**Hand-over after the visit to the broadcasters' purchasing office**

A group of public broadcasters is tendering for a coaxial X8 cinelifter: a first-person-view drone with four pairs of rotors, one above the other, that carries a small cinema camera for their film crews. They want 300 a year.

- Payload: 2 kg, camera and cradle, about 100 mm high, centre of mass 60 mm from its bolts. Their cradle takes four M4 cross bolts: front pair 97 mm apart, rear pair 102 mm apart, 49.6 mm between pairs.
- Hover: 0.08 h with 1.5 kg, on 1,250 W at 22.2 V. In gusts, thrust of 1.6 times the heaviest take-off weight for 3 s.
- Their packs: six cells, 4.5 or 5.6 Ah, up to 140 long, 45 wide and 50 mm high and 0.8 kg, with XT90 connectors.
- Camera supply: 12 V at 3 A, and battery voltage, on XT30 sockets.
- Size without camera: 550 × 550 mm over the turning propellers, 200 mm high with aerials. Mass 2.0 kg without pack, cradle and camera.
- At most a quarter of the rotors' once-per-turn shake may reach the camera in hover.
- It stands on a 20° slope with the camera on. Take hard landings as 3 g on two legs.
- The tilt of the pilot's camera and of the satellite receiver must each be adjustable by at least 35° between flights.
- Outdoors in dry weather, −10 to 40 °C.
- Crews change a broken arm on location with hand tools and no soldering. Frame and motor spares must be available for eight years.
- Works cost: about 1,100 euros without pack, cradle and camera. The lowest compliant bid wins.

We have the usual shop for light aircraft and camera gear: sheet metal, lathes, presses, printers of several kinds, mills, routers and welding. Suppliers cover castings, forgings, extrusions, plastics, rubber, laminates of all grades, boards and electronics.

## Design

**What 2 kg in the air asks for**

I budget 1,580 g for the craft, but the pieces add up to about 1,720 g. With 2 kg of camera and a 0.8 kg pack, take-off is 4.5 kg, or 44 N. Each arm must also take one pair of rotors at full throttle, which I set at 40 N. A hard landing puts 4.5 × 9.81 × 3 / 2 = 66 N on a leg.

**Camera on top, battery underneath**

A camera under the belly sees no propellers above it. But at 100 mm high it would lift the belly from 66.5 mm to at least 100 mm, and the aerials from 178 mm to over 200 mm. So the camera rides on top and the pack hangs below. A 50 mm pack then clears the ground by about 12 mm, with its strap. Upright video aerials would reach 205 mm, so they lean out at 45°.

**How large a propeller fits**

Larger propellers need less power. In a 550 mm square, 254 mm propellers put the motors 209 mm from the centre, and their tips reach in to 82 mm, where the legs stand. I take 203 mm propellers on a 200 mm radius. The swept square is 486 mm, neighbouring tips clear by 80 mm, and the lower tips pass the legs by about 6 mm. The front upper tips pass the top plate's corners by about 3 mm.

Ideal hover power with 1.5 kg on board is 39.5 N × √(39.5 / (2 × 1.2 × 0.1295 m²)) = 445 W. So 1,250 W allows an overall efficiency of 36%.

**Eight motors that can be repaired**

Bought motors are quicker, but a catalogue type may vanish within eight years. I make the metalwork and buy stators, magnets and bearings. At 1,250 rpm per volt a motor gives 7.6 mN m per ampere. Hover gives a motor at most 1,250 / 8 = 156 W, and at about 9,400 rpm that is under 0.16 N m, against 0.2 N m lasting. At 40 N a pair needs 40 × √(40 / (2 × 1.2 × 0.0324)) = 907 W of ideal power. With a propeller efficiency of 0.6 at 19,000 rpm that is 0.38 N m a motor, against 0.42 N m at its 55 A peak.

Two 5 × 11 × 5 bearings carry each shaft. An O-ring preloads them with an estimated 30 N, more than a rotor's 20 N thrust. The 0.2 mm air gap asks for close bearing seats. Base and bell are turned and milled from 7075 aluminium; shaft and magnet ring are turned from steel.

**Four loose arms between two plates**

A one-piece cross has fewer joints, but one broken arm scraps it and empties the body. Four separate arms, 8 mm thick, lie between two 2.5 mm plates, each held by two through bolts and one screw. Each root is forked round an electronics screw, so the arm draws out outwards with the stack in place.

The arm's shank is 12.4 × 8 mm in 7075. It bends 40 × 119.5³ / (3 × 71,700 × 529) = 0.6 mm. With 0.2 kg at the tip it rings near 90 Hz. At the outer bolt hole the stress is 40 × 134 / 125 = 43 MPa, even if the plates took none of it. Phenolic laminate, about a seventh as stiff, would sag over 4 mm. Carbon would be lighter, but the cost aim rules it out.

The same aim gives the plates phenolic laminate. They are short or work in pairs, and aluminium plates would weigh about twice as much.

**Keeping the shake out of the picture**

The cradle bolts to four milled lugs on a separate 3 mm plate, which stands on six soft silicone cups. I estimate that 2 kg rings on them at 50 Hz, and 1.5 kg at 58 Hz. Hover is near 9,400 rpm, or 157 Hz, so 1 / ((157 / 58)² − 1) = 16% passes. A metal sleeve through each cup sets its squeeze, and its flange holds the plate if the silicone tears.

**Legs inside the lower propellers**

Each leg is two laminate plates that hang on tabs of the body plates and pinch the arm's root. The feet touch the ground 66 mm from the centre lines. With the camera's mass 15 mm ahead of centre, the craft's centre of mass is about 116 mm up and 4 mm forward. It tips at atan(62 / 116) = 28°. With the pack out, the centre of mass rises to about 132 mm and moves to 8 mm forward, and it tips at atan(58 / 132) = 24°. The feet are moulded in soft TPU, so that they give.

**A 20 mm bay**

Two four-channel speed controllers and the flight controller share four M3 screws. The screw ends stop 1 mm under the top plate. The nose has no upper clamp plate, which gives 30.5 mm of height for the video unit and receiver. Three wires from each motor run along the arm under an extruded cover. Aerial, satellite and supply leads have slack loops, so that the top plate, tail holder and power module lift off while plugged in.

**Two tilts set with a screwdriver**

Servos would add weight and cost to settings that change between flights. The pilot's camera hangs between two milled cheeks, the satellite receiver between two printed ones. Each has a pivot screw and a clamp screw in a 40° arc slot, whose ends are the stops. The clamp has only a 14 g camera or a small case to hold.

**Making 300 a year**

Plates are routed from sheet, so inside corners need a cutter's radius. Arms are drilled and tapped as a strip, then routed out. Covers, fillers and brackets are sintered from PA12: no tool is paid for, and walls of 1.5 mm do. Propellers, at 1,200 of each hand, and feet, at 1,200, justify moulds and need draft and even walls.

**Building and mending**

Pad, straps, fillers and bare arms go on the bottom plate, then the clamp plate. Motors follow, each already on its own plate, then legs, electronics, shrouds and pilot's camera. The top plate is built aside with its dampers and radio. Tail, power module and aerials close the craft, and propellers go on last.

To change an arm, the crew takes off the leg, peels off the wire covers and unscrews both motor plates. Two bolts and a screw come out, one stack screw is slackened, and the arm slides free. The motor wires stay soldered.

**Check**

- Payload 2 kg: met for arm strength, since 43 MPa, even tripled at the hole's edge, is 130 MPa, against about 160 MPa in fatigue and 500 MPa at yield; flight to be tested.
- Hover 0.08 h on 1,250 W: missed with the 4.5 Ah pack if hover takes the full 1,250 W; the real power is to be tested. At 1,250 W, 0.08 h takes 100 Wh, all of a 4.5 Ah pack; the 5.6 Ah pack keeps a fifth. An empty pack drops the craft, so the flight controller calls it down in the pilot's picture with a fifth left: after 3.6 Ah, or after 4.48 Ah if the crew has set it to the larger pack. Each power-up sets it back to the smaller one. The speed controllers' sensors don't see the camera's current, so the count adds its full 5 A. A pack that wasn't full is called down once it has stayed below 21 V for 5 s, longer than a gust. The 4.5 Ah pack then lasts 0.08 h only if hover takes no more than 99.9 × 0.8 / 0.08 = 1,000 W, camera included. Less 5 × 22.2 = 111 W for the camera, that leaves 889 W for flying; the 5.6 Ah pack leaves 124.3 × 0.8 / 0.08 − 111 = 1,132 W. At 1,250 W the smaller pack is called down after 99.9 × 0.8 / 1,250 = 0.064 h. Unless motors and propellers get down to 889 W, the buyer must be asked whether the larger pack may count.
- Gust thrust: to be tested. At the 180 A limit, 39.5 × (3,996 / 1,250)^⅔ = 86 N, 1.9 times the weight.
- Packs, cradle and connectors: met. A 140 × 45 × 50 mm pack clears the legs, and the lugs stand 97 and 102 mm apart, with 49.6 mm between pairs. The two camera sockets are alike, and a swapped plug puts 22 V on a 12 V camera. The numbers 12 and 22 are sunk in the lid above them; the white paint to fill them isn't in the model yet. Lettering won't prevent a swap, and a key would shut out ordinary XT30 leads: so a red cap, screwed to the rear deck, covers the 22 V socket and comes off only for a 22 V camera. It leaves the air inlet under the socket open. While it is off, only the lettering tells the sockets apart. That hazard stays open: I have to ask the buyer whether battery voltage may have another connector.
- Size: met, 486 × 486 × 178 mm.
- Mass: about 1.72 kg, under 2.0 kg but over my own budget; to be weighed.
- Shake: 16% estimated, to be tested.
- Slope: met, 28°, or 24° with the pack out.
- Landing at 3 g: to be tested, above all the thin ribs of the leg plates.
- Tilts: met, 40° each.
- −10 to 40 °C: to be tested. At its full 12 V and 3 A the camera converter may reach 100 to 120 °C in still air, against its limit of 125 °C; its losses and cooling must be worked out before release.
- Arm change: met.
- Spares: met for pieces made to our drawings; stators, magnets and bearings still need supply contracts.
- Works cost: not shown; pieces and assembly must be costed against the 1,100 euros before we bid. Phenolic plates, aluminium arms and untooled covers serve it.

Some weak spots remain. Carbon plates would be about seven times stiffer at nearly the same weight. The main supply has no fuse, since a blown one drops the craft. A short could start a fire, so the first power-up after building or repair goes through a fused lead, with the propellers off. The lead is to come with each craft, with the camera supply's 7.5 A fuse, but isn't drawn yet; the electronics draw 0.9 A. A short in service is still unprotected, so the buyer must decide whether an unfused main supply is allowed. The compass sits near the battery plug and only sets the heading before take-off. Swapped controller leads would reverse the yaw control, so each lead is bonded to its speed controller and has a plug of its own at the flight controller, one with 1 mm between its contacts and one with 1.25 mm. Motor order is still checked at the bench.

design.py (build123d, millimetres) builds the pieces and their assembly, and ends with product, the parts list, where each made piece names the folder of its shop programs. Its other words: bodies: what moves as one, the first standing still; joins: how the copies of a body hold; joints: a tree, each at 0 in the pose drawn; holds_by: the pair that keeps a setting, or hand, or load; stops: copies that meet at the end of a range; cables: drawn only; order: each copy with the way it comes from, and how far; show: about six seconds of the product at work; carries: the load of its use; yearly: how many are made in a year; spec: the ratings, loads, sizes and flows of such a product; drives: what moves each axis; tools: tool points with their payload; balances: it walks, flies, swims or balances; tolerances: datums, sizes and fits that matter, by piece. Part 1 of 3:

FILE: design.py
"""Coaxial eight-rotor cinelifter. Nose toward -y, the craft's left side toward +x, feet on z = 0."""
import math

from build123d import *


# ---------------------------------------------------------------- levels and holes
PLATE = 2.5  # body, motor and leg plates
ARM_T = 8
ARM_Z = 73  # middle plane of the arms
ARM_LOW, ARM_TOP = ARM_Z - ARM_T / 2, ARM_Z + ARM_T / 2
BELLY = ARM_LOW - PLATE
BAY_FLOOR = ARM_TOP + PLATE
BAY = 20  # room between clamp plate and top plate
BAY_ROOF = BAY_FLOOR + BAY
DECK_Z = BAY_ROOF + PLATE
DECK_TOP = DECK_Z + PLATE
DAMPER_H = 6.5
DAMPED_T = 3
DAMPED_Z = DECK_Z + DAMPER_H
DAMPED_TOP = DAMPED_Z + DAMPED_T
M2_FREE, M3_FREE, M8_FREE = 2.4, 3.3, 8.4
TAPPING_FREE, TAPPING_PILOT = 2.5, 1.8  # for 2.2 mm thread-forming screws
PRESS_NUT_HOLE, PRESS_NUT_H = 4.2, 1.5
PEG_D, PEG_TIP, PEG_HOLE, PEG_H = 2.7, 2, 3, 2  # tapered, so that they find their holes
ROUTED_R = 1.4  # least inside radius of a body plate
WALL = 1.5  # printed covers
FIT = 0.15  # play of a printed piece
UP = (Align.CENTER, Align.CENTER, Align.MIN)
DOWN = (Align.CENTER, Align.CENTER, Align.MAX)

# ---------------------------------------------------------------- arms: r runs out along an arm, t across it
MOTOR_R = 200
ARM_ANGLES = (-45, 45, 135, 225)  # front left, rear left, rear right, front right
ARM_HANDS = (1, -1, 1, -1)  # the bumper at each tip leans fore or aft
ARM_HALF, ROOT_HALF = 6.2, 7.5
ARM_BOLTS, ARM_SCREW = (42, 66), 54  # two through bolts, and a screw that first fixes the arm to the bottom plate
ROOT_GAP = 0.15  # between the pointed roots, which meet at the centre
FORK_W = 4.4  # the root is forked round the stack screw, so that an arm draws out with the stack in place
SPUR_R, SPURS = 42.8, (14.5, 13.6)  # the shorter spur passes a standoff's screw
ARM_NECK = [(80, ROOT_HALF, 3), (87, ARM_HALF, 5)]
POD_START = 169
POD_SIDE = [(173, 11.6, 2), (180, 11.6, 2), (182.5, 9.3, 2.2), (186.5, 9.3, 2.2), (190, 12.6, 1.5), (208, 12.6, 1.5)]
POD_TIP = [(217, 3.5, 2.5), (228.5, 3.5, 1), (235.5, -3.5, 2), (228, -11, 1), (209.6, -11, 2.2)]
POD_BOLTS = [(176.5, 7.2), (176.5, -7.2), (221, -4)]
POD_WINDOW, POD_WINDOW_R = 20.4, 3.3  # takes the heads of the motor screws
CSK_D = 6.75
COVER_FROM, COVER_TO = 93, 159
COVER_W, COVER_H, COVER_WALL, COVER_BEVEL = 9.4, 4.2, 1, 1.4
STANDOFF_D, STANDOFF_EDGE, STANDOFF_THREAD = 5, 0.2, 8
M3_PILOT = 2.5

# ---------------------------------------------------------------- legs, as (r, z)
LEG_GAP = 2 * ROOT_HALF
LEG_STANDOFF_L = LEG_GAP - 0.2  # so the screws pinch the leg plates on the arm's root
FINGER_FROM, TAB_FROM, TAB_TO, FINGER_END = 57.6, 68.5, 76.5, 80.5  # tabs of the body plates
FINGER_ROUND, MORTISE_PLAY, DOG_BONE_R = 4, 0.3, 0.85
LEG_OUTLINE = [(62.5, 82.5), (79, 91.5), (82, 91.5), (86, 86), (86, 77.5), (80.5, 72.5), (80.5, 54), (91.5, 43), (94, 14.2), (86, 14.2),
               (78.5, 40.5), (68, 49.5), (68, 54.5), (62.5, 59.5)]
LEG_WINDOWS = [[(72.5, 50), (77.7, 50), (77.7, 44.5)], [(80.3, 50.5), (85.8, 45), (80.3, 40.3)], [(81.8, 38.5), (87.8, 35.3), (83.5, 31.8)],
               [(84.8, 30), (88, 32.5), (90.6, 30), (90.9, 24.5), (86.7, 23.2)]]
LEG_ROUND = 1.5
LEG_SCREWS = [(81.5, 84.5), (70, 59.5), (87.5, 40.2), (89.7, 18.4)]  # the last two pass through the foot
FOOT_SHIN = [(86, 46), (91.3, 43), (93.9, 13), (86.6, 13), (85.2, 21.5), (88.8, 25), (88.3, 34), (83.5, 37.5), (82, 43.5)]
FOOT_SOLE = [(85.5, 14.1), (94.5, 14.1), (97.6, 11.5), (97.6, 6.5), (95.5, 4), (95.5, -0.1), (91.3, -0.1), (89, 9), (86.5, 11)]
FOOT_NOTCH = [(-6.5, -0.1), (-3, 4, 3), (3, 4, 3), (6.5, -0.1)]  # (t, z): it leaves two toes
FOOT_ROUND, FOOT_DRAFT = 0.6, 1
FOOT_BORE = STANDOFF_D - 0.1  # the soft foot is pushed on to its standoffs
FOOT_CORE_R, FOOT_CORE = 93.3, (2.6, 12, 11)  # pocket in the sole, which evens the walls and lets it give

# ---------------------------------------------------------------- body plates, as (x, y) on the left side
BODY_HALF = 40.5
SPINE_HALF, TAIL_HALF = 20, 21.5
POST_AT, POST_W, POST_EDGE = (44.7, -92.5), 6, 1
POST_L = BAY_ROOF - ARM_LOW
BAY_STANDOFF, TAIL_STANDOFF = (24.5, 47.5), (12.5, 111.3)
CHEEK_X, CHEEK_T = 10, 6
CHEEK_TOP_Y, CHEEK_FOOT_Y = -92.5, -108.5
CHEEK_SCREW_X = CHEEK_X + CHEEK_T / 2
BOTTOM_NOSE = [(SPINE_HALF, -112.5, 3), (SPINE_HALF, -96.4, 2), (48.5, -96.4, 3.5), (48.5, -88.7, 3.5), (SPINE_HALF, -88.7, 12), (SPINE_HALF, -46, 5)]
BOTTOM_TAIL = [(29, 52, 3), (TAIL_HALF, 60, 5), (TAIL_HALF, 105, 2)]
CLAMP_NOSE = [(29.5, -52, 3)]
CLAMP_TAIL = [(29, 52, 3), (TAIL_HALF, 60, 5), (TAIL_HALF, 106, 2), (17, 110, 2), (17, 115.7, 4)]
DAMPERS = [(35.8, -74.5), (69.2, -19.5), (56, 33)]
EAR_R = 12.5
SIDE_X = 57
TOP_NOSE = [(8.5, -93.5, 1.5), (11, -96.4, 1.5), (18, -96.4, 3), (18, -89, 3), (19, -86, 3), (19, -61, 2)]
TOP_POST_EAR = [(40.9, -87, 2), (40.9, -96.4, 3.7)]
TOP_NOTCH = [(48.3, -61, 2), (45.5, -57, 2), (45.5, -44, 2), (48.3, -40, 2)]  # clears the antenna
TOP_WAIST_X = 37
TOP_TAIL = [(28.5, 42, 3), (28.5, 51.5, 3.5), (13, 51.5, 1.5), (9, 42, 2)]
TOP_WINDOW = [(0, -26), (12, -14), (12, 2)]
DECK_OUTLINE = [(7, 53, 2), (11, 43.5, 1.5), (28.5, 43.5, 3.5), (28.5, 51, 3), (22.5, 56, 3), (22.5, 68, 2), (20.5, 72, 2), (20.5, 90, 2), (22.5, 93, 2),
                (22.5, 105.5, 2), (16.5, 109.5, 2), (16.5, 115.3, 3.5), (9, 115.3, 1.5), (6, 112, 2)]
DAMPED_FRONT = [(11, -47.5, 3), (23.3, -59, 3)]
DAMPED_SHOULDER = [(48.3, -60, 2), (52.8, -55.5, 1.5), (52.8, -32, 1.5)]
DAMPED_CROTCH_X = 11
DAMPED_WINDOW = [(35.5, 7.5), (35.5, -5), (28, -12), (28, -31), (16.5, -20), (16.5, -11)]
DAMPED_CENTRE = [(5, -30), (5, -24), (0, -19), (-5, -24), (-5, -30)]
KEY_HOLE = 7  # lets a key down to the front standoff screws
BELLY_KEY_HOLE = 4  # and up to the rear ones
LUGS = [(48.5, -41.8), (51, 7.8)]
LUG_PITCH, LUG_W, LUG_FOOT, LUG_EYE = 17.5, 6, 2.5, 7
LUG_SIDE = [(12, 0, 0), (12, LUG_FOOT, 0), (4.3, LUG_FOOT, 1.6), (4.3, 11, 3.5)]  # (y, z)
WIRE_SLOT_X, WIRE_SLOT = 27, (8, 31)  # the lower motors' wires rise through it
STRAP_SLOT_AT, STRAP_SLOT = (13, 37), (23, 3)
STRAP_W, STRAP_T = 20, 1.2
LIGHTENING_Y, LIGHTENING = 70, (24, 26, 4)  # window in the clamp plate's tail
LEAD_SLOT_W, LEAD_COLLAR = 5, 1  # for the power module's leads; a collar keeps them off the deck's edge
PAD_SIZE, PAD_Y = (21, 140, 3), 14  # non-slip battery pad

# ---------------------------------------------------------------- dampers
DAMPER_D, DAMPER_ROUND = 20, 0.6
DAMPER_NECK, DAMPER_BORE, DAMPER_HOLLOW = 15, 11.8, (16, 5)  # cups of 20 Shore A, on which 2 kg rings at about 50 Hz
DAMPER_WASHER_D, DAMPER_WASHER_T = 18, 2  # foam; the sleeve's flange is as wide, so it can't pass the top plate
DAMPER_SQUEEZE = 0.6  # the sleeve is so much shorter than the free stack
DAMPER_SLEEVE_D = 11.6
DAMPER_SLEEVE_L = DAMPER_H + PLATE + DAMPER_WASHER_T - DAMPER_SQUEEZE
DOME_D, DOME_H, DOME_FLAT, DOME_FLANGE, DOME_KEY = 14, 4.8, 8, 1, 5
DAMPER_THREAD, DAMPER_PILOT, DAMPER_TAP_L = 10.9, 6.8, 12.8  # the M8 hole

# ---------------------------------------------------------------- motor 3110, z from its mounting face
MOTOR_PCD, MOTOR_FOOT_D, MOTOR_FOOT_H, MOTOR_HUB_D = 19, 6.4, 3.5, 16.4
MOTOR_CLEAR_D = 8  # opening under the shaft's end
STATOR_D, STATOR_H, STATOR_Z, STATOR_BORE = 31, 10, 6.5, 13
STATOR_SHOULDER = 14.4
SLOTS, POLES = 12, 14
YOKE_D, TOOTH_W, SHOE_T, SHOE_GAP = 17.6, 2.4, 1.2, 1.6
COIL_FROM, COIL_TO, COIL_W, COIL_OVER = 9.2, 14, 4.5, 1.8
BOOT = (5, 6.4, 4)  # sleeve over the three lead joints
AIR_GAP, MAGNET_T, MAGNET_GAP = 0.2, 1, 1
BEARING_D, BEARING_W, SHAFT_D = 11, 5, 5  # 685ZZ
BEARING_Z = (1.5, 12)
BEARING_LAND = 9.8  # bore between the bearings
TUBE_TOP = BEARING_Z[1] + BEARING_W
RING_BORE = STATOR_D + 2 * (AIR_GAP + MAGNET_T)
RING_FROM, RING_TO, RING_END_D, RING_D = 4.8, 19, 34.6, 35.4
CAP_SPIGOT, CAP_BORE, CAP_UNDER = 2.5, 31.4, 19.3  # the ring is bonded on the spigot: 200 mm2 hold over 30 N m
CAP_SHOULDER, CAP_ROUND, CAP_CROWN, CAP_SEAT_D, SEAT_Z = (14.5, 21.2), 3.4, 22.3, 13, 23
CAP_WINDOWS = [[(6.8, -2), (14, -10.5), (18.5, -4), (18.5, 4), (14, 10.5), (6.8, 2)], [(-7.5, 0), (-18.5, -5.6), (-18.5, 5.6)]]
CAP_WINDOW_R, CAP_WINDOW_Z = 1.4, 18.8
SHAFT_PRESS = 0.025  # interference on diameter
GLUE = 0.02  # bond line
SHIM = (5.1, 7, 0.2)  # bears on the upper inner ring only
O_RING, O_RING_FITTED = 1.5, 1.1  # between shim and collar: it takes up the end play and preloads both bearings with about 30 N
COLLAR_Z = TUBE_TOP + SHIM[2] + O_RING_FITTED
COLLAR_D, SHAFT_TOP, THREAD_FROM = 7.6, 36.8, 28
SHAFT_FROM, SHAFT_THREAD, SHAFT_TAP = BEARING_Z[0], 7, 8  # lower end, depths of its thread and tap hole
STATOR_SEAT, CAP_SPIGOT_D = STATOR_BORE - 2 * GLUE, RING_BORE - 2 * GLUE
BEARING_SEAT, JOURNAL_D = BEARING_D - 0.012, SHAFT_D  # N6 and h6: the bell pushes out by hand for a change of bearings
SHAFT_WASHER = (3.2, 7, 0.5)  # ISO 7089 M3
LEAD_IN = 0.3

# ---------------------------------------------------------------- propeller 8 x 4, three blades
HUB_D, HUB_H, HUB_BORE, BLADES = 13.6, 7, 5.03, 3  # the bore is cored by the same mould half as the blades' faces, and reamed
# radius, leading edge, trailing edge, height of the mid chord, pitch angle, thickness
BLADE = [(4.5, 3.6, -3.4, 3.6, 20, 3.6), (10, 5.6, -4.8, 3.5, 25, 3), (16, 7.6, -6.6, 3.3, 26, 2.5), (24, 9, -8.4, 3, 24, 2.2),
         (35, 9, -9.2, 2.7, 21, 2), (50, 8, -8.5, 2.1, 18, 1.7), (70, 6.5, -6.8, 1.4, 14, 1.4), (88, 5.1, -5.1, 0.9, 11, 1.15),
         (97, 4.1, -4.2, 0.6, 10, 1.05), (101.5, 2, -3.8, 0.4, 9, 1)]
HUB_CORES, HUB_CORE = 6, (2.2, 5.3)  # they keep the hub's wall even
HUB_DRAFT = 0.05  # each way from the hub's middle
BLADE_EDGE, BLADE_CAMBER = 0.6, 0.03
PROP_ANGLE = 90

# ---------------------------------------------------------------- nose, as (y, z)
CHEEK_OUTLINE = [(-126.5, 77), (-126.5, 91.5), (-118.5, 103.5), (-101, 103.5), (-97, BAY_ROOF, 2.2), (-88.5, BAY_ROOF), (-88.5, 92.5), (-99, 92.5, 2.2), (-104, 88.5, 2.2),
                 (-104, ARM_LOW), (-121.5, ARM_LOW)]
CHEEK_PANEL = [(-124.5, 81.5), (-124.5, 90.8), (-117.4, 101.5), (-101.5, 101.5), (-101.5, 93.5), (-105.2, 90), (-105.2, 77.5), (-117, 77.5)]
CHEEK_WEB, CHEEK_ROUND, CHEEK_BEVEL, PANEL_ROUND, CAMERA_SLOT_W = 3, 1, 0.6, 2.2, 2.3
CHEEK_THREAD, CHEEK_TAP, CHEEK_TOP_TAP = 5, 6, 10  # depths of thread and tap holes
CHEEK_BAR = (-120.5, 74.3)
CAMERA_PIVOT, CAMERA_LOCK, CAMERA_TILT, CAMERA_RANGE = (-107.5, 95), 15, 30, (0, 40)
CAMERA_BODY = (2 * CHEEK_X - 0.06, 12, 21)
LENS_DROP, LENS_FRONT, LENS_D, BEZEL = 5, 14.5, 16, 19
NOSE_HALF = 19.5
NOSE_SIDE = [(-103.5, ARM_LOW), (-103.5, 88), (-88, 92), (-88, BAY_ROOF), (-54, BAY_ROOF), (-54, ARM_LOW)]
NOSE_VENTS, VENT_W = [(-89, 79.3, 7), (-85.8, 78.3, 5)], 1.2  # y, z, height
NOSE_LEAD_Z, NOSE_LEAD_SLOT = 89, (14, 5)  # for the antenna leads
VIDEO_SIZE, VIDEO_Y, VIDEO_PITCH = (33.5, 33.5, 13), -75, 25.5
VIDEO_Z = ARM_LOW + WALL
VIDEO_SOCKET_AT, VIDEO_SOCKET = (6, 11), (2.4, 1.5)  # coaxial sockets on its rear face, open to the bay
RECEIVER_SCREWS = [(0, -67), (0, -87), (12, -79), (-12, -79)]
RECEIVER_SIZE, RECEIVER_Y = (17, 30, 5), -78.5
SMA_AT, SMA_WAY = (48.5, -50.4, 95), (0.62, 0.33, 0.71)  # seat of the left socket's flange, and its axis
SMA_D, SMA_PITCH, SMA_FLANGE = 6.35, 12.2, 1.2  # SMA, 1/4-36, two-hole flange
SMA_NUT = (3.2, 10)  # from, to, along the antenna
BRACKET_PAD, BRACKET_T = (17.4, 14), 3
BRACKET_BOSS = (4.6, 5.5)  # behind the socket's screws
BRACKET_SCREWS, BRACKET_RAIL, BRACKET_PILOT, SMA_HOLE = [(38.5, -60), (38.5, -43)], 6, 8, 5.3
AERIAL_L, AERIAL_HEAD = 101, 11.5

# ---------------------------------------------------------------- middle
STACK_PITCH, STACK_GAP, PCB = 35, 3.2, 1.6
ESC_GAP = 5  # room for the battery leads on the lower controller's pads, and for air between the transistors
ESC_SIZE, ESC_PADS, ESC_TAB = 46, (10.6, 6.4, 2.2), (18, 4)
STACK_WASHER = (3.1, 6, 0.8)  # silicone, under and over the stack
STACK_FOOT = BAY_FLOOR + PRESS_NUT_H + STACK_WASHER[2]
ESC_Z = (STACK_FOOT, STACK_FOOT + PCB + ESC_GAP)
FC_SIZE, FC_HOLE, FC_Z = (41, 41.5), 4, ESC_Z[1] + PCB + STACK_GAP
FC_VIDEO_Y = 0.5  # the video unit's five-way socket, which takes no other lead's plug
CAPACITOR_AT, CAPACITOR_D, CAPACITOR_L = (13.8, 36), 10, 20
SIDE_COVER_X, SIDE_COVER_HALF, SIDE_COVER_PEG = 32, 26, (33, 20)
SIDE_COVER_BROW = [(11, 14), (15, 10), (SIDE_COVER_HALF, 10), (SIDE_COVER_HALF, BAY)]
BROW_T, PEG_POST = 0.8, 3.5
USB_OPENING = [(9.3, 0), (9.3, 2.5), (5.5, 5)]  # (y, z)
FILLER = [(42, 19.8), (32, 19.8)]
FILLER_PEG = (37, 15)
FILLER_LOW = ARM_LOW + 2 * FIT  # thinner than the arms, so that the plates clamp these
FILLER_LIP = [(9, FILLER_LOW), (11.5, BELLY), (19.8, BELLY), (19.8, FILLER_LOW)]  # (y, z)
USB_BOARD, USB_SCREW = (10, 18, 1), (36.3, 6.8)
USB_X = BODY_HALF - USB_BOARD[0] / 2  # the USB-C mouth is flush with the plate's edge, so that a 12.35 x 6.5 plug seats

# ---------------------------------------------------------------- tail
XT90_Y, XT90_BODY, XT90_PINS, XT90_SCREWS, XT90_FLANGE = 96, (21, 10.4), 11, 29, 3  # Amass XT90E-M; its flange is an estimate
XT90_CUP_TOP = 91.5
FUSE_AT, FUSE_SIZE = (-15, 74), (6, 20, 14)  # in-line holder beside the plug's plus pole
SPACER_OUTLINE = [(27.5, 51.5), (TAIL_HALF, 59.5), (TAIL_HALF, 105)]
SPACER_HOLLOW, SPACER_PEG = [(24.25, 51.5), (19, 58.5), (19, 87)], (17, 90)
BUMPER_T, BUMPER_ROOT_AT, BUMPER_ROOT = 2, (89.5, 72.5), (1, 11, 7)
SPACER_BUMPER = [(81, 73), (84, 76.5), (95, 76.5), (98, 73), (98, 70), (95, BELLY), (84, BELLY), (81, 70)]  # (y, z)
SHROUD_OUTLINE = [(24.5, 52), (TAIL_HALF, 60), (20.5, 61), (20.5, 66.5), (TAIL_HALF, 67.5), (TAIL_HALF, 69), (19.8, 72), (19.8, 88), (TAIL_HALF, 91), (TAIL_HALF, 105), (19.5, 107)]
SHROUD_VENTS = [(80, 96, 7), (84, 83, 7), (64, 93, 4), (64, 84, 4)]  # y, z, length
SHROUD_SEAMS = [[(72, 93.5), (83.5, 93.5), (88, 101.5)], [(92.5, 101.5), (92.5, 95.5), (104, 95.5)], [(75.5, 80), (79, 85.5), (88.5, 85.5), (92, 80)],
                [(93, 91), (100.5, 85.5), (104, 85.5)]]  # (y, z)
SEAM_W, SEAM_DEEP = 0.8, 0.4
SHROUD_INSIDE = [*((x - WALL, y) for x, y in SHROUD_OUTLINE[:-2]), (TAIL_HALF - WALL, 104.4), (18.9, 105.5)]
LEAD_NOTCHES = [((0, 107), (8, 10, 8)), ((-18.5, 107), (3.5, 10, 5))]  # ways for the satellite and antenna leads
FRONT_WEB = [(22.5, 50), (26, 50), (24, 53), (22.9, 53)]
REAR_WEB = [(0, 106.5), (19.5, 106.5), (16.4, 110), (12.5, 114), (0, 114)]
COLLAR_OD, FRONT_COLLAR_TOP, HOLDER_Z = 8.2, 91, 89.5
HOLDER_X, HOLDER_T = 14, 3
HOLDER_CHEEK = [(109.5, HOLDER_Z), (109.5, DECK_Z), (116, DECK_Z), (117, 104), (123, 104.5), (133, 94), (133.8, 85), (129, 80.5), (123, 80.5), (119.5, 86), (117, HOLDER_Z)]
GPS_PIVOT, GPS_LOCK, GPS_LOCK_ANGLE, GPS_RANGE = (120, 91.8), 10.2, -10, 40
GPS_SLOT_W, GPS_BEVEL, GPS_HALF = 2.3, 2.5, HOLDER_X - FIT
INSERT_D, INSERT_L, DRIVER_HOLE = 3, 4, 5  # M2 heat-set inserts, and the way to a pivot screw
GPS_CASE = [(116.5, 91), (116.5, 102.8), (138.5, 102.8), (138.5, 95), (132, 87.2), (119, 88.2)]
GPS_CORNER = 3
GPS_STRAP_W, GPS_STRAP = 8, [(117.5, 102), (117.5, 103.4), (139.1, 103.4), (139.1, 98), (138, 98), (138, 102)]  # over the lid, and down its rear as a latch
GPS_TAB = [(132, 88.5), (135, 92), (137.5, 90), (137.5, 87.5), (134, 87.5)]
GPS_MODULE, GPS_MODULE_AT = (18, 18, 6.5), (127, 97.7)
DIPOLE_AT, DIPOLE_LEAN, DIPOLE_L, DIPOLE_HUB = (-29.5, 116.8, 103), 10, 148, 24
DIPOLE_NECK, CLIP_BORE, CLIP_MOUTH = 4, 3.9, 3.1  # the jaws pinch the soft necks
DIPOLE_STUB_D, DIPOLE_STUB_L = 3.2, 7  # the lead's stub sits in the clip's back, and stops the dipole along its axis
CLIP_TIP, CLIP_THROAT, CLIP_BACK, CLIP_JAW, CLIP_W = -5.5, 4.5, 10, 3, 7.2  # x from the dipole's axis; thickness and width of a jaw
CLIP_ROUND, CLIP_LEAD_IN = 1.2, [(0, CLIP_MOUTH / 2), (-3, CLIP_MOUTH / 2), (CLIP_TIP, 2.1)]
CLIP_ROOT_AT, CLIP_ROOT = (-18.5, 114.5, 95.5), (5, 4, 7)
POWER_OUTLINE = [(20.5, 61.5, 1.5), (20.5, 70, 1), (17.5, 75, 1), (17.5, 89, 1), (20.5, 94, 1), (20.5, 105, 2), (13, 105, 1), (10, 103.5, 1)]
POWER_H, POWER_BEVEL, POWER_BLEND, POWER_EDGE = 21.2, (8.5, 4.5), 6, 0.7
POWER_GROOVES, GROOVE_PITCH, GROOVE_Y, GROOVE_L = 5, 4.5, 85, 31
FIGURES = {1: [(0, 4), (0, 0)], 2: [(0, 4), (2.2, 4), (2.2, 2), (0, 2), (0, 0), (2.2, 0)]}
POWER_NUMBERS, NUMBER_Y, NUMBER_W = [(1, -9), (2, -7.6), (2, 4.4), (2, 7.8)], 63.8, 0.6  # 12 and 22 volts, each above its socket
POWER_INLET = (8, 2)  # under each socket; the air passes under the board and leaves with the leads
POWER_SCREWS, POWER_BOSS, POWER_PILOT = [(16.3, 65.7), (16.3, 100.5)], 5.4, 8.5
POWER_FLOOR, POWER_PILLAR_D = 1.2, 4.6
POWER_BOARD_Z = DECK_TOP + 4.2
POWER_BOARD = [(18.7, 63.3, 1), (18.7, 69.4, 1), (15.7, 74.4, 1), (15.7, 89.6, 1), (18.7, 94.6, 1), (18.7, 103.2, 1), (13.4, 103.2, 1), (10.4, 101.7, 1)]
XT30_X, XT30_PIN_Y, LEAD_HOLE = 7.2, 72, 1.5
# Amass XT30PW-F, measured forward from its solder pins: the chamfered side is minus
XT30_PINS, XT30_HOLE, XT30_ANCHOR_AT, XT30_ANCHOR_HOLE = 5, 1.9, (5.5, 5), 1
XT30_BACK, XT30_EARS, XT30_BODY, XT30_NOSE = 4, (11.3, 6), (9.9, 8), (8.8, 14)  # width, and where each ends
XT30_H, XT30_NOSE_H, XT30_PLUG_W = 5.2, 4, 10.2
# cap over the left socket, which carries battery voltage, as (x, z); its leg stands beside the air inlet
SOCKET_CAP_FOOT, SOCKET_CAP_SCREW = 2.5, (17, 57.2)
SOCKET_CAP = [(0.9, 109), (0.9, 116.8), (13.5, 116.8), (13.5, DECK_TOP + SOCKET_CAP_FOOT), (20.4, DECK_TOP + SOCKET_CAP_FOOT), (20.4, DECK_TOP), (11.7, DECK_TOP), (11.7, 109)]
SOCKET_CAP_BACK, SOCKET_CAP_DEPTH, SOCKET_CAP_POCKET, SOCKET_CAP_PLAY, SOCKET_CAP_ROUND = 61.3, 7.7, 3.7, 0.4, 0.6


# ================================================================ helpers
def corner(a, b, c, radius):
    """Start, middle and end of the arc that rounds the corner at b."""
    u, v = (a - b).normalized(), (c - b).normalized()
    half = math.radians(u.get_angle(v)) / 2
    run = radius / math.tan(half)
    return b + u * run, b + (u + v).normalized() * (radius / math.sin(half) - radius), b + v * run


def outline(points, radius=0):
    """A sketch through corners (x, y) or (x, y, own radius)."""
    at = [Vector(p[0], p[1]) for p in points]
    radii = [p[2] if len(p) > 2 else radius for p in points]
    arcs = [corner(at[i - 1], at[i], at[(i + 1) % len(at)], r) if r else (at[i],) * 3 for i, r in enumerate(radii)]
    with BuildSketch() as shape:
        with BuildLine():
            for arc, following, r in zip(arcs, arcs[1:] + arcs[:1], radii):
                if r:
                    ThreePointArc(*arc)
                if (following[0] - arc[2]).length > 1e-6:
                    Line(arc[2], following[0])
        make_face()
    return shape.sketch


def whole(half):
    """A left half, completed by its mirror image."""
    return [*half, *((-p[0], *p[1:]) for p in reversed(half) if p[0])]


def across(side):
    """The other side of an arm, walked the other way."""
    return [(p[0], -p[1], *p[2:]) for p in reversed(side)]


def pairs(*points):
    return [(side * x, y) for x, y in points for side in (1, -1)]


def fours(x, y):
    return pairs((x, -y), (x, y))


def on_arm(angle, r, t=0):
    c, s = math.cos(math.radians(angle)), math.sin(math.radians(angle))
    return r * c - t * s, r * s + t * c


def polar(centre, radius, angle):
    return centre[0] + radius * math.cos(math.radians(angle)), centre[1] + radius * math.sin(math.radians(angle))


def side_plane(x):
    """For sketches in (y, z); it extrudes toward +x."""
    return Plane.YZ.offset(x)


def sideways(x, *points):
    """Places whose z points outward, on both sides, at (y, z)."""
    return [Pos(side * x, y, z) * Rot(0, side * 90, 0) for y, z in points for side in (1, -1)]


def peg():
    with BuildPart() as part:
        Cone(PEG_D / 2, PEG_TIP / 2, PEG_H, align=UP)
    return part.part


ARM_SCREW_XY = [on_arm(a, ARM_SCREW) for a in ARM_ANGLES]
ARM_BOLT_XY = [on_arm(a, r) for a in ARM_ANGLES for r in ARM_BOLTS]
ARM_TAPPED = [(ARM_SCREW, 0), *POD_BOLTS]
STACK_XY = fours(STACK_PITCH / 2, STACK_PITCH / 2)
CLAMP_NUT_XY = ARM_BOLT_XY + STACK_XY
MOTOR_HOLES = [polar((0, 0), MOTOR_PCD / 2, 45 + 90 * k) for k in range(4)]
LUG_XY = [(x, y + d * LUG_PITCH / 2) for x, y in pairs(*LUGS) for d in (-1, 1)]
VIDEO_XY = [(x, y + VIDEO_Y) for x, y in fours(VIDEO_PITCH / 2, VIDEO_PITCH / 2)]
XT90_XY = pairs((XT90_SCREWS / 2, XT90_Y))
SMA_PLANE = Plane(SMA_AT, x_dir=Vector(0, 0, 1).cross(Vector(SMA_WAY)), z_dir=SMA_WAY)
DIPOLE_PLACE = Location(DIPOLE_AT, (-DIPOLE_LEAN, 0, 0))


# ================================================================ plates and arms
def finger(angle, start, end):
    """The part of a body plate that covers an arm's root, with a tab on each side for the leg plates. start, end: where its edges leave the body."""
    tab = LEG_GAP / 2 + PLATE
    side = [(TAB_FROM, ROOT_HALF, 0), (TAB_FROM, tab, 0.3), (TAB_TO, tab, 0.3), (TAB_TO, ROOT_HALF, 0), (FINGER_END, ROOT_HALF, 0.5)]
    points = [(start, -ROOT_HALF, FINGER_ROUND), *across(side)[::-1], *side[::-1], (end, ROOT_HALF, FINGER_ROUND)]
    return [(*on_arm(angle, r, t), radius) for r, t, radius in points]


def body_outline(nose, tail):
    """Outline of the bottom plate or the clamp plate."""
    side = BODY_HALF * math.sqrt(2) - ROOT_HALF
    half = [*nose, *finger(ARM_ANGLES[0], FINGER_FROM, side), *finger(ARM_ANGLES[1], side, FINGER_FROM), *tail]
    with BuildSketch() as shape:
        add(outline(whole(half)))
        with Locations([on_arm(a, r, t) for a in ARM_ANGLES for r in (TAB_FROM - ROUTED_R, TAB_TO + ROUTED_R) for t in (ROOT_HALF, -ROOT_HALF)]):
            Circle(ROUTED_R, mode=Mode.SUBTRACT)  # reliefs, so that the leg plates seat
        with Locations(pairs((WIRE_SLOT_X, 0))):
            RectangleRounded(*WIRE_SLOT, 2, mode=Mode.SUBTRACT)
        with Locations((0, XT90_Y)):
            RectangleRounded(XT90_BODY[0] + 0.4, XT90_BODY[1] + 0.4, 2, mode=Mode.SUBTRACT)
    return shape.sketch


def make_bottom_plate():
    with BuildPart() as plate:
        with BuildSketch():
            add(body_outline(BOTTOM_NOSE, BOTTOM_TAIL))
            with Locations(fours(*STRAP_SLOT_AT)):
                SlotOverall(*STRAP_SLOT, rotation=90, mode=Mode.SUBTRACT)
        extrude(amount=PLATE)
        with Locations(ARM_BOLT_XY + ARM_SCREW_XY + STACK_XY + XT90_XY + pairs(POST_AT, (CHEEK_SCREW_X, CHEEK_FOOT_Y))):
            Hole(M3_FREE / 2)
        with Locations(fours(*FILLER_PEG) + pairs(SPACER_PEG)):
            Hole(PEG_HOLE / 2)
        with Locations(pairs(BAY_STANDOFF)):
            Hole(BELLY_KEY_HOLE / 2)
        with Locations(VIDEO_XY):
            Hole(M2_FREE / 2)
    return plate.part


def make_clamp_plate():
    with BuildPart() as plate:
        with BuildSketch():
            add(body_outline(CLAMP_NOSE, CLAMP_TAIL))
            with Locations((0, LIGHTENING_Y)):
                RectangleRounded(*LIGHTENING, mode=Mode.SUBTRACT)
        extrude(amount=PLATE)
        with Locations(CLAMP_NUT_XY):
            Hole(PRESS_NUT_HOLE / 2)
        with Locations(XT90_XY + fours(*BAY_STANDOFF) + pairs(TAIL_STANDOFF)):
            Hole(M3_FREE / 2)
        with Locations(fours(*FILLER_PEG) + fours(*SIDE_COVER_PEG)):
            Hole(PEG_HOLE / 2)
        with Locations(fours(*USB_SCREW)):
            Hole(TAPPING_FREE / 2)
    return plate.part


def ears(end_x):
    """The middle and rear damper ears, which top plate and damped plate share; the edge runs on at 45 degrees to end_x."""
    (mx, my), (rx, ry) = DAMPERS[1:]
    reach = EAR_R * math.sqrt(2)
    return [(mx + EAR_R, my - EAR_R, EAR_R), (mx + EAR_R, my + EAR_R, EAR_R), (SIDE_X, my + EAR_R, 1.5), (SIDE_X, ry - reach + SIDE_X - rx, 3),
            (rx + reach, ry, EAR_R), (rx, ry + reach, EAR_R), (end_x, ry + reach - rx + end_x, 3)]


def make_top_plate():
    x, y = DAMPERS[0]
    prong = [(x - EAR_R, TOP_NOSE[-1][1], 2), (x - EAR_R, y - EAR_R, EAR_R), *TOP_POST_EAR, (x + EAR_R, TOP_POST_EAR[1][1], 3.6), *TOP_NOTCH, (x + EAR_R, DAMPERS[1][1] - EAR_R, 2)]
    with BuildPart() as plate:
        with BuildSketch():
            add(outline(whole([*TOP_NOSE, *prong, *ears(TOP_WAIST_X), *TOP_TAIL])))
            add(outline(whole(TOP_WINDOW), 2), mode=Mode.SUBTRACT)
        extrude(amount=PLATE)
        with Locations(pairs(*DAMPERS)):
            Hole(DAMPER_NECK / 2 + 0.1)
        with Locations(fours(*BAY_STANDOFF) + pairs(POST_AT, (CHEEK_SCREW_X, CHEEK_TOP_Y))):
            Hole(M3_FREE / 2)
        with Locations(fours(*SIDE_COVER_PEG)):
            Hole(PEG_HOLE / 2)
        with Locations(pairs(*BRACKET_SCREWS)):
            Hole(TAPPING_FREE / 2)
        with Locations(RECEIVER_SCREWS):
            Hole(M2_FREE / 2)
    return plate.part


def make_damped_plate():
    x, y = DAMPERS[0]
    half = [*DAMPED_FRONT, (x - EAR_R, y - EAR_R, EAR_R), (x + EAR_R, y - EAR_R, EAR_R), *DAMPED_SHOULDER, *ears(DAMPED_CROTCH_X)]
    with BuildPart() as plate:
        with BuildSketch():
            add(outline(whole(half)))
            for window in (DAMPED_WINDOW, [(-u, v) for u, v in DAMPED_WINDOW], DAMPED_CENTRE):
                add(outline(window, ROUTED_R), mode=Mode.SUBTRACT)
        extrude(amount=DAMPED_T)
        with Locations(pairs(*DAMPERS)):
            Hole(M8_FREE / 2)
        with Locations(fours(*BAY_STANDOFF)[:2]):
            Hole(KEY_HOLE / 2)
        with Locations(LUG_XY):
            Hole(PRESS_NUT_HOLE / 2)
    return plate.part


def make_rear_deck():
    with BuildPart() as plate:
        with BuildSketch():
            add(outline(whole(DECK_OUTLINE)))
            with Locations((0, XT90_Y)):
                SlotCenterToCenter(XT90_PINS, LEAD_SLOT_W + 2 * (LEAD_COLLAR + FIT), mode=Mode.SUBTRACT)
        extrude(amount=PLATE)
        with Locations(SOCKET_CAP_SCREW):
            Hole(PRESS_NUT_HOLE / 2)
        with Locations(pairs(BAY_STANDOFF, TAIL_STANDOFF)):
            Hole(M3_FREE / 2)
        with Locations(pairs(*POWER_SCREWS)):
            Hole(TAPPING_FREE / 2)
    return plate.part


def pod_outline():
    return [*POD_SIDE, *POD_TIP, *across(POD_SIDE)]


def arm_side(spur):
    """From the point of a prong out to the motor pod."""
    return [(FORK_W / 2 + ROOT_GAP, FORK_W / 2, 0.6), (ARM_HALF + ROOT_GAP, ARM_HALF, 1), (SPUR_R - spur + ARM_HALF, ARM_HALF, 2.5), (SPUR_R, spur, 1),
            (SPUR_R + spur - ROOT_HALF, ROOT_HALF, 2.5), *ARM_NECK, (POD_START, ARM_HALF, 2.2)]


def make_arm():
    crotch = [(math.hypot(*STACK_XY[0]) + FORK_W / 2, FORK_W / 2, FORK_W / 2)]
    with BuildPart() as arm:
        with BuildSketch():
            add(outline([*crotch, *arm_side(SPURS[0]), *pod_outline(), *across(arm_side(SPURS[1])), *across(crotch)]))
            with Locations((MOTOR_R, 0)):
                RectangleRounded(POD_WINDOW, POD_WINDOW, POD_WINDOW_R, mode=Mode.SUBTRACT)
        extrude(amount=ARM_T / 2, both=True)
        with Locations([(r, 0) for r in ARM_BOLTS]):
            Hole(M3_FREE / 2)
        with Locations(ARM_TAPPED):
            Hole(3 / 2)  # M3
    return arm.part


def motor_plate(hand):
    points = [(POD_START, ARM_HALF, 1), *pod_outline(), (POD_START, -ARM_HALF, 1)]
    with BuildPart() as plate:
        extrude(outline([(r - MOTOR_R, hand * t, radius) for r, t, radius in points]), PLATE, dir=(0, 0, 1))
        Hole(MOTOR_CLEAR_D / 2)
        with Locations(MOTOR_HOLES):
            Hole(M3_FREE / 2)
        with Locations([(r - MOTOR_R, hand * t, PLATE) for r, t in POD_BOLTS]):
            CounterSinkHole(M3_FREE / 2, CSK_D / 2, counter_sink_angle=90)
    return plate.part


def make_motor_plate_a():
    return motor_plate(1)


def make_motor_plate_b():
    return motor_plate(-1)


def make_leg_plate():
    length, height = TAB_TO - TAB_FROM + MORTISE_PLAY, PLATE + MORTISE_PLAY
    with BuildPart() as plate:
        with BuildSketch():
            add(outline(LEG_OUTLINE, LEG_ROUND))
            for window in LEG_WINDOWS:
                add(outline(window, DOG_BONE_R), mode=Mode.SUBTRACT)
            with Locations([((TAB_FROM + TAB_TO) / 2, z + PLATE / 2) for z in (BELLY, ARM_TOP)]):
                Rectangle(length, height, mode=Mode.SUBTRACT)
                with GridLocations(length - DOG_BONE_R, height - DOG_BONE_R, 2, 2):
                    Circle(DOG_BONE_R, mode=Mode.SUBTRACT)
        extrude(amount=PLATE)
        with Locations(LEG_SCREWS):
            Hole(M3_FREE / 2)
    return plate.part


def make_battery_strap():
    """Over the bottom plate, down through two slots and round the pad."""
    width, height = 2 * STRAP_SLOT_AT[0] - STRAP_SLOT[1], PLATE + PAD_SIZE[2]
    with BuildPart() as strap:
        with BuildSketch(Plane.XZ):
            RectangleRounded(width + 2 * STRAP_T, height + 2 * STRAP_T, STRAP_T)
            Rectangle(width, height, mode=Mode.SUBTRACT)
        extrude(amount=STRAP_W / 2, both=True)
    return strap.part


def make_battery_pad():
    with BuildPart() as pad:
        with BuildSketch():
            RectangleRounded(*PAD_SIZE[:2], 3)
        extrude(amount=PAD_SIZE[2])
    return pad.part


# ================================================================ turned and milled frame pieces
def both_ends(length):
    return [Location((0, 0, length)), Location((0, 0, 0), (180, 0, 0))]


def standoff(length):
    with BuildPart() as tube:
        Cylinder(STANDOFF_D / 2, length, align=UP)
        chamfer(tube.edges().filter_by(GeomType.CIRCLE), STANDOFF_EDGE)
        Hole(M3_PILOT / 2)
        with Locations(both_ends(length)):
            Hole(3 / 2, STANDOFF_THREAD)  # M3
    return tube.part


def make_leg_standoff():
    return standoff(LEG_STANDOFF_L)


def make_bay_standoff():
    return standoff(BAY)


def make_tail_standoff():
    return standoff(BAY + PLATE)


def make_nose_post():
    with BuildPart() as post:
        Box(POST_W, POST_W, POST_L, align=UP)
        fillet(post.edges().filter_by(Axis.Z), POST_EDGE)
        Hole(M3_PILOT / 2)
        with Locations(both_ends(POST_L)):
            Hole(3 / 2, STANDOFF_THREAD)  # M3
    return post.part


def make_cradle_lug():
    """Lies on its side: x along the lug, y up, z across."""
    with BuildPart() as lug:
        extrude(outline(whole(LUG_SIDE)), LUG_W / 2, both=True)
        with Locations((0, LUG_EYE)):
            Hole(4 / 2)  # M4, for the camera cradle
        with Locations(Plane.XZ):
            with Locations(pairs((LUG_PITCH / 2, 0))):
                Hole(M3_FREE / 2)
    return lug.part


def camera_slot():
    """Start angle and sweep of the lock screw's arc, in (y, z)."""
    return -90 - CAMERA_RANGE[0], CAMERA_RANGE[0] - CAMERA_RANGE[1]


def cheek(hand):
    """Lies on its inner face: x along the craft's y (against it on the right), y up."""
    def handed(points):
        return [(hand * p[0], *p[1:]) for p in points]
    start, sweep = camera_slot()
    with BuildPart() as part:
        extrude(outline(handed(CHEEK_OUTLINE), CHEEK_ROUND), CHEEK_T, dir=(0, 0, 1))
        chamfer(part.faces().sort_by(Axis.Z)[-1].edges(), CHEEK_BEVEL)
        with BuildSketch(Plane.XY.offset(CHEEK_WEB)):
            add(outline(handed(CHEEK_PANEL), PANEL_ROUND))
        extrude(amount=CHEEK_T, mode=Mode.SUBTRACT)
        with BuildSketch():
            SlotArc(Edge.make_three_point_arc(*handed([polar(CAMERA_PIVOT, CAMERA_LOCK, start + sweep * k / 2) for k in range(3)])), CAMERA_SLOT_W)
        extrude(amount=CHEEK_T, mode=Mode.SUBTRACT)
        with Locations(handed([CAMERA_PIVOT])):
            Hole(CAMERA_SLOT_W / 2)
        with Locations(handed([CHEEK_BAR])):
            Hole(M3_FREE / 2)
        with Locations(Location((hand * CHEEK_TOP_Y, BAY_ROOF, CHEEK_T / 2), (-90, 0, 0))):
            Hole(3 / 2, CHEEK_TOP_TAP)  # M3, through
        with Locations(Location((hand * CHEEK_FOOT_Y, ARM_LOW, CHEEK_T / 2), (90, 0, 0))):
            Hole(M3_PILOT / 2, CHEEK_TAP)
            Hole(3 / 2, CHEEK_THREAD)  # M3
    return part.part


def make_left_cheek():
    return cheek(1)


def make_right_cheek():
    return cheek(-1)


# ================================================================ dampers
def make_damper():
    with BuildPart() as damper:
        Cylinder(DAMPER_D / 2, DAMPER_H, align=UP)
        fillet(damper.edges().filter_by(GeomType.CIRCLE), DAMPER_ROUND)
        Cylinder(DAMPER_NECK / 2, PLATE, align=DOWN)  # fills the top plate's hole
        Hole(DAMPER_BORE / 2)
        with Locations((0, 0, DAMPER_H - DAMPER_HOLLOW[1])):
            Cone(DAMPER_HOLLOW[0] / 2 - 0.1, DAMPER_HOLLOW[0] / 2, DAMPER_HOLLOW[1], align=UP, mode=Mode.SUBTRACT)
    return damper.part


def make_damper_washer():
    with BuildPart() as washer:
        Cylinder(DAMPER_WASHER_D / 2, DAMPER_WASHER_T, align=UP)
        Hole(DAMPER_BORE / 2)
    return washer.part


def make_damper_sleeve():
    with BuildPart() as sleeve:
        with BuildSketch(Plane.XZ):
            with BuildLine():
                Polyline((DOME_FLAT / 2, -DOME_H), (0, -DOME_H), (0, DAMPER_SLEEVE_L), (DAMPER_SLEEVE_D / 2 - LEAD_IN, DAMPER_SLEEVE_L),
                         (DAMPER_SLEEVE_D / 2, DAMPER_SLEEVE_L - LEAD_IN), (DAMPER_SLEEVE_D / 2, 0), (DAMPER_WASHER_D / 2, 0), (DAMPER_WASHER_D / 2, -DOME_FLANGE),
                         (DOME_D / 2, -DOME_FLANGE))
                RadiusArc((DOME_D / 2, -DOME_FLANGE), (DOME_FLAT / 2, -DOME_H), DOME_D / 2)
            make_face()
        revolve(axis=Axis.Z)
        with Locations((0, 0, DAMPER_SLEEVE_L)):
            Hole(DAMPER_PILOT / 2, DAMPER_TAP_L)
            Hole(8 / 2, DAMPER_THREAD)  # M8
        with BuildSketch(Plane.XY.offset(-DOME_H)):
            RegularPolygon(DOME_KEY / 2, 6, major_radius=False)
        extrude(amount=DOME_H + 1, mode=Mode.SUBTRACT)
    return sleeve.part


# ================================================================ motor
def base_outline():
    with BuildSketch() as cross:
        Circle(MOTOR_HUB_D / 2)
        with PolarLocations(MOTOR_PCD / 4, 4, 45):
            SlotCenterToCenter(MOTOR_PCD / 2, MOTOR_FOOT_D)
        fillet([v for v in cross.vertices() if abs(Vector(v).length - MOTOR_HUB_D / 2) < 0.01 and min(abs(v.X), abs(v.Y)) > 0.1], 2.2)
    return cross.sketch

def make_motor_base():
    seat, bore, land = STATOR_SEAT / 2, BEARING_SEAT / 2, BEARING_LAND / 2
    low, high = BEARING_Z[0] + BEARING_W, BEARING_Z[1]
    with BuildPart() as base:
        extrude(base_outline(), MOTOR_FOOT_H)
        with BuildSketch(Plane.XZ):
            Polygon((0, MOTOR_FOOT_H), (STATOR_SHOULDER / 2, MOTOR_FOOT_H), (STATOR_SHOULDER / 2, STATOR_Z), (seat, STATOR_Z), (seat, TUBE_TOP - LEAD_IN),
                    (seat - LEAD_IN, TUBE_TOP), (0, TUBE_TOP), align=None)
        revolve(axis=Axis.Z)
        with BuildSketch(Plane.XZ):
            Polygon((0, 0), (bore + LEAD_IN, 0), (bore, LEAD_IN), (bore, low), (land, low), (land, high), (bore, high), (bore, TUBE_TOP - LEAD_IN),
                    (bore + LEAD_IN, TUBE_TOP), (0, TUBE_TOP), align=None)
        revolve(axis=Axis.Z, mode=Mode.SUBTRACT)
        with Locations(MOTOR_HOLES):
            Hole(3 / 2, MOTOR_FOOT_H)  # M3
    return base.part


def make_stator_core():
    with BuildPart() as core:
        with BuildSketch(Plane.XY.offset(STATOR_Z)):
            Circle(STATOR_D / 2)
            Circle(STATOR_D / 2 - SHOE_T, mode=Mode.SUBTRACT)
            with PolarLocations(STATOR_D / 2, SLOTS, 180 / SLOTS):
                Rectangle(4 * SHOE_T, SHOE_GAP, mode=Mode.SUBTRACT)
            with PolarLocations(STATOR_D / 4, SLOTS):
                Rectangle(STATOR_D / 2 - SHOE_T, TOOTH_W)
            Circle(YOKE_D / 2)
            Circle(STATOR_BORE / 2, mode=Mode.SUBTRACT)
        extrude(amount=STATOR_H)
    return core.part


def make_winding():
    middle, low = STATOR_Z + STATOR_H / 2, STATOR_Z - COIL_OVER
    with BuildPart() as coil:
        with BuildSketch(side_plane(COIL_FROM)):
            with Locations((0, middle)):
                RectangleRounded(COIL_W, STATOR_H + 2 * COIL_OVER, 1.6)
                Rectangle(TOOTH_W, STATOR_H, mode=Mode.SUBTRACT)
        extrude(amount=COIL_TO - COIL_FROM)
    with BuildPart() as winding:
        with BuildSketch(Plane.XY.offset(low + 0.3)):  # the links from coil to coil
            Circle(COIL_FROM + 0.6)
            Circle(COIL_FROM - 0.6, mode=Mode.SUBTRACT)
        extrude(amount=1)
        with PolarLocations(0, SLOTS):
            add(coil.part)
        with Locations((-COIL_TO + BOOT[0] / 2 + 0.1, 0, low + 0.5)):
            Box(*BOOT, align=DOWN)
    return winding.part


def make_magnets():
    """Fourteen arc magnets in their bed of adhesive."""
    inner = STATOR_D / 2 + AIR_GAP
    with BuildPart() as magnets:
        with BuildSketch(Plane.XY.offset(STATOR_Z)):
            Circle(RING_BORE / 2 - GLUE)
            Circle(inner, mode=Mode.SUBTRACT)
            with PolarLocations(inner, POLES):
                Rectangle(1.4 * MAGNET_T, MAGNET_GAP, mode=Mode.SUBTRACT)
        extrude(amount=STATOR_H)
    return magnets.part


def make_flux_ring():
    bore, end = RING_BORE / 2, RING_END_D / 2
    with BuildPart() as ring:
        with BuildSketch(Plane.XZ):
            with BuildLine():
                Polyline((end, RING_FROM), (bore, RING_FROM), (bore, RING_TO), (end, RING_TO))
                ThreePointArc((end, RING_TO), (RING_D / 2, (RING_FROM + RING_TO) / 2), (end, RING_FROM))
            make_face()
        revolve(axis=Axis.Z)
    return ring.part


def cap_windows():
    with BuildSketch() as windows:
        with PolarLocations(0, 3):
            for window in CAP_WINDOWS:
                add(outline(window, CAP_WINDOW_R))
    return windows.sketch


def make_bell_cap():
    spigot, low, rim = CAP_SPIGOT_D / 2, RING_TO - CAP_SPIGOT, (RING_END_D / 2, RING_TO)
    with BuildPart() as cap:
        with BuildSketch(Plane.XZ):
            with BuildLine():
                Polyline(rim, (spigot, RING_TO), (spigot, low + LEAD_IN), (spigot - LEAD_IN, low), (CAP_BORE / 2, low), (CAP_BORE / 2, CAP_UNDER), (SHAFT_D / 2, CAP_UNDER),
                         (SHAFT_D / 2, SEAT_Z), (CAP_SEAT_D / 2, SEAT_Z), (CAP_SEAT_D / 2 + SEAT_Z - CAP_CROWN, CAP_CROWN), CAP_SHOULDER)
                RadiusArc(CAP_SHOULDER, rim, CAP_ROUND)
            make_face()
        revolve(axis=Axis.Z)
        with BuildSketch(Plane.XY.offset(CAP_WINDOW_Z)):
            add(cap_windows())
        extrude(amount=SEAT_Z, mode=Mode.SUBTRACT)
    return cap.part


def make_motor_shaft():
    r, journal = SHAFT_D / 2, JOURNAL_D / 2
    with BuildPart() as shaft:
        with BuildSketch(Plane.XZ):
            Polygon((0, SHAFT_FROM), (journal - LEAD_IN, SHAFT_FROM), (journal, SHAFT_FROM + LEAD_IN), (journal, COLLAR_Z), (COLLAR_D / 2, COLLAR_Z), (COLLAR_D / 2, CAP_UNDER),
                    (r + SHAFT_PRESS / 2, CAP_UNDER), (r + SHAFT_PRESS / 2, SEAT_Z - LEAD_IN), (r, SEAT_Z), (r, SHAFT_TOP - 0.5), (r - 0.5, SHAFT_TOP), (0, SHAFT_TOP), align=None)
        revolve(axis=Axis.Z)
        with Locations((0, 0, SHAFT_FROM)):
            Cylinder(M3_PILOT / 2, SHAFT_TAP, align=UP, mode=Mode.SUBTRACT)
            Cylinder(3 / 2, SHAFT_THREAD, align=UP, mode=Mode.SUBTRACT)  # M3
    return shaft.part


def make_o_ring():
    with BuildPart() as ring:
        Torus((SHAFT_D + O_RING) / 2, O_RING / 2)
    return ring.part


def bearing_ring(inner, outer):
    with BuildPart() as ring:
        Cylinder(outer / 2, BEARING_W, align=UP)
        Hole(inner / 2)
        chamfer(ring.edges().filter_by(GeomType.CIRCLE).filter_by(lambda e: 2 * e.radius in (SHAFT_D, BEARING_D)), 0.25)
    return ring.part


# ================================================================ propellers
def camber_line(row, hand, beyond=0, lift=0):
    """Seven points of a blade section's mean line, from trailing to leading edge; lift is the share of the thickness that is added."""
    r, lead, trail, z, angle, thick = row
    points = []
    for k in range(7):
        s = k / 6
        y = trail - beyond + (lead - trail + 2 * beyond) * s
        bulge = 4 * (y - trail) * (lead - y) / (lead - trail) ** 2
        height = z + (y - (lead + trail) / 2) * math.tan(math.radians(angle)) + BLADE_CAMBER * (lead - trail) * bulge
        points.append(Vector(r, hand * y, height + lift * (BLADE_EDGE + (thick - BLADE_EDGE) * bulge * (0.7 + 0.6 * s))))
    return points


def blade(hand):
    with BuildPart() as part:
        for row in BLADE:
            back, face = ([(p.Y, p.Z) for p in camber_line(row, hand, lift=lift)] for lift in (0.5, -0.5))
            with BuildSketch(side_plane(row[0])):
                with BuildLine():
                    Spline(back)
                    Line(back[-1], face[-1])
                    Spline(face[::-1])
                    Line(face[0], back[0])
                make_face()
        loft()
    return part.part


def hub():
    r = HUB_D / 2
    with BuildPart() as part:
        with BuildSketch(Plane.XZ):
            Polygon((HUB_BORE / 2, 0), (r - HUB_DRAFT, 0), (r, HUB_H / 2), (r - HUB_DRAFT, HUB_H), (HUB_BORE / 2, HUB_H), align=None)
        revolve(axis=Axis.Z)
    return part.part


def propeller(hand):
    """hand 1 turns anticlockwise, seen from above."""
    with BuildPart() as part:
        add(hub(), rotation=(0, 0, 180 / BLADES))
        with PolarLocations(0, BLADES):
            add(blade(hand))
        with PolarLocations((HUB_D + HUB_BORE) / 4, HUB_CORES):
            Cylinder(HUB_CORE[0] / 2, HUB_CORE[1], align=UP, mode=Mode.SUBTRACT)
    return part.part


def make_propeller_ccw():
    return propeller(1)


def make_propeller_cw():
    return propeller(-1)


# ================================================================ printed and extruded pieces
def cover_section():
    w, h, b, t = COVER_W / 2, COVER_H, COVER_BEVEL, COVER_WALL
    return whole([(w - b, h), (w, h - b), (w, 0), (w - t, 0), (w - t, h - b - 0.4), (w - b - 0.4, h - t)])


def make_wire_cover():
    with BuildPart() as cover:
        with BuildSketch(side_plane(0)):
            add(outline(cover_section()))
        extrude(amount=COVER_TO - COVER_FROM)
    return cover.part


def foot_blank():
    with BuildPart() as blank:
        for profile, half in ((FOOT_SHIN, LEG_STANDOFF_L / 2 - FIT), (FOOT_SOLE, LEG_GAP / 2 + PLATE)):
            extrude(outline(profile, FOOT_ROUND), half, taper=FOOT_DRAFT)
        mirror(about=Plane.XY)
    return blank.part


def foot_hollow():
    """The notch between the toes, and the pocket above it."""
    long, wide, deep = FOOT_CORE
    with BuildPart() as hollow:
        with BuildSketch(Plane.ZY):
            add(outline(FOOT_NOTCH))
        extrude(amount=MOTOR_R, both=True)
        with BuildSketch(Plane.ZX):
            with Locations((0, FOOT_CORE_R)):
                SlotOverall(wide, long)
        extrude(amount=deep, taper=FOOT_DRAFT)
    return hollow.part


def make_foot():
    """In the leg's plane: x out along the arm, y up, z across."""
    with BuildPart() as foot:
        add(foot_blank())
        add(foot_hollow(), mode=Mode.SUBTRACT)
        with Locations(LEG_SCREWS[2:]):
            Hole(FOOT_BORE / 2)
    return foot.part


def make_nose_shroud():
    with BuildPart() as shroud:
        with BuildSketch(side_plane(0)):
            add(outline(NOSE_SIDE))
        extrude(amount=NOSE_HALF, both=True)
        with Locations((0, VIDEO_Y, VIDEO_Z)):
            Box(2 * (NOSE_HALF - WALL), 4 * BAY, 2 * BAY, align=UP, mode=Mode.SUBTRACT)
        with BuildSketch(side_plane(0)):
            for y, z, height in NOSE_VENTS:
                with Locations((y, z)):
                    SlotOverall(height, VENT_W, rotation=90)
            with Locations((NOSE_SIDE[-1][0], NOSE_LEAD_Z)):
                SlotOverall(*NOSE_LEAD_SLOT)
        extrude(amount=NOSE_HALF, both=True, mode=Mode.SUBTRACT)
        with Locations([(x, y, ARM_LOW) for x, y in VIDEO_XY]):
            Hole(TAPPING_FREE / 2, 2 * WALL)
    return shroud.part


def make_side_cover():
    x, y = SIDE_COVER_PEG
    with BuildPart() as cover:
        with BuildSketch(side_plane(SIDE_COVER_X)):
            with Locations((0, BAY / 2)):
                Rectangle(2 * SIDE_COVER_HALF, BAY)
            add(outline(whole(USB_OPENING)), mode=Mode.SUBTRACT)
        extrude(amount=WALL)
        with BuildSketch(side_plane(SIDE_COVER_X + WALL)):
            add(outline(whole(SIDE_COVER_BROW)))
        extrude(amount=BROW_T)
        with Locations((x, y, 0), (x, -y, 0)):
            Box(PEG_POST, PEG_POST, BAY, align=UP)
        with Locations((x, y, 0), (x, -y, 0)):
            with Locations(both_ends(BAY)):
                add(peg())
    return cover.part


def make_side_filler():
    x, y = FILLER_PEG
    with BuildPart() as filler:
        with BuildSketch(Plane.XY.offset(FILLER_LOW)):
            add(outline([*FILLER, *across(FILLER)]))
        extrude(amount=ARM_TOP - FILLER_LOW)
        with BuildSketch(side_plane(BODY_HALF + FIT)):
            add(outline(FILLER_LIP))
            mirror(about=Plane.YZ)
        extrude(amount=FILLER[0][0] - BODY_HALF - FIT)
        with Locations((x, y, FILLER_LOW), (x, -y, FILLER_LOW)):
            with Locations(both_ends(ARM_TOP - FILLER_LOW)):
                add(peg())
        with Locations([(USB_SCREW[0], side * USB_SCREW[1], ARM_TOP) for side in (1, -1)]):
            Hole(TAPPING_PILOT / 2)
    return filler.part
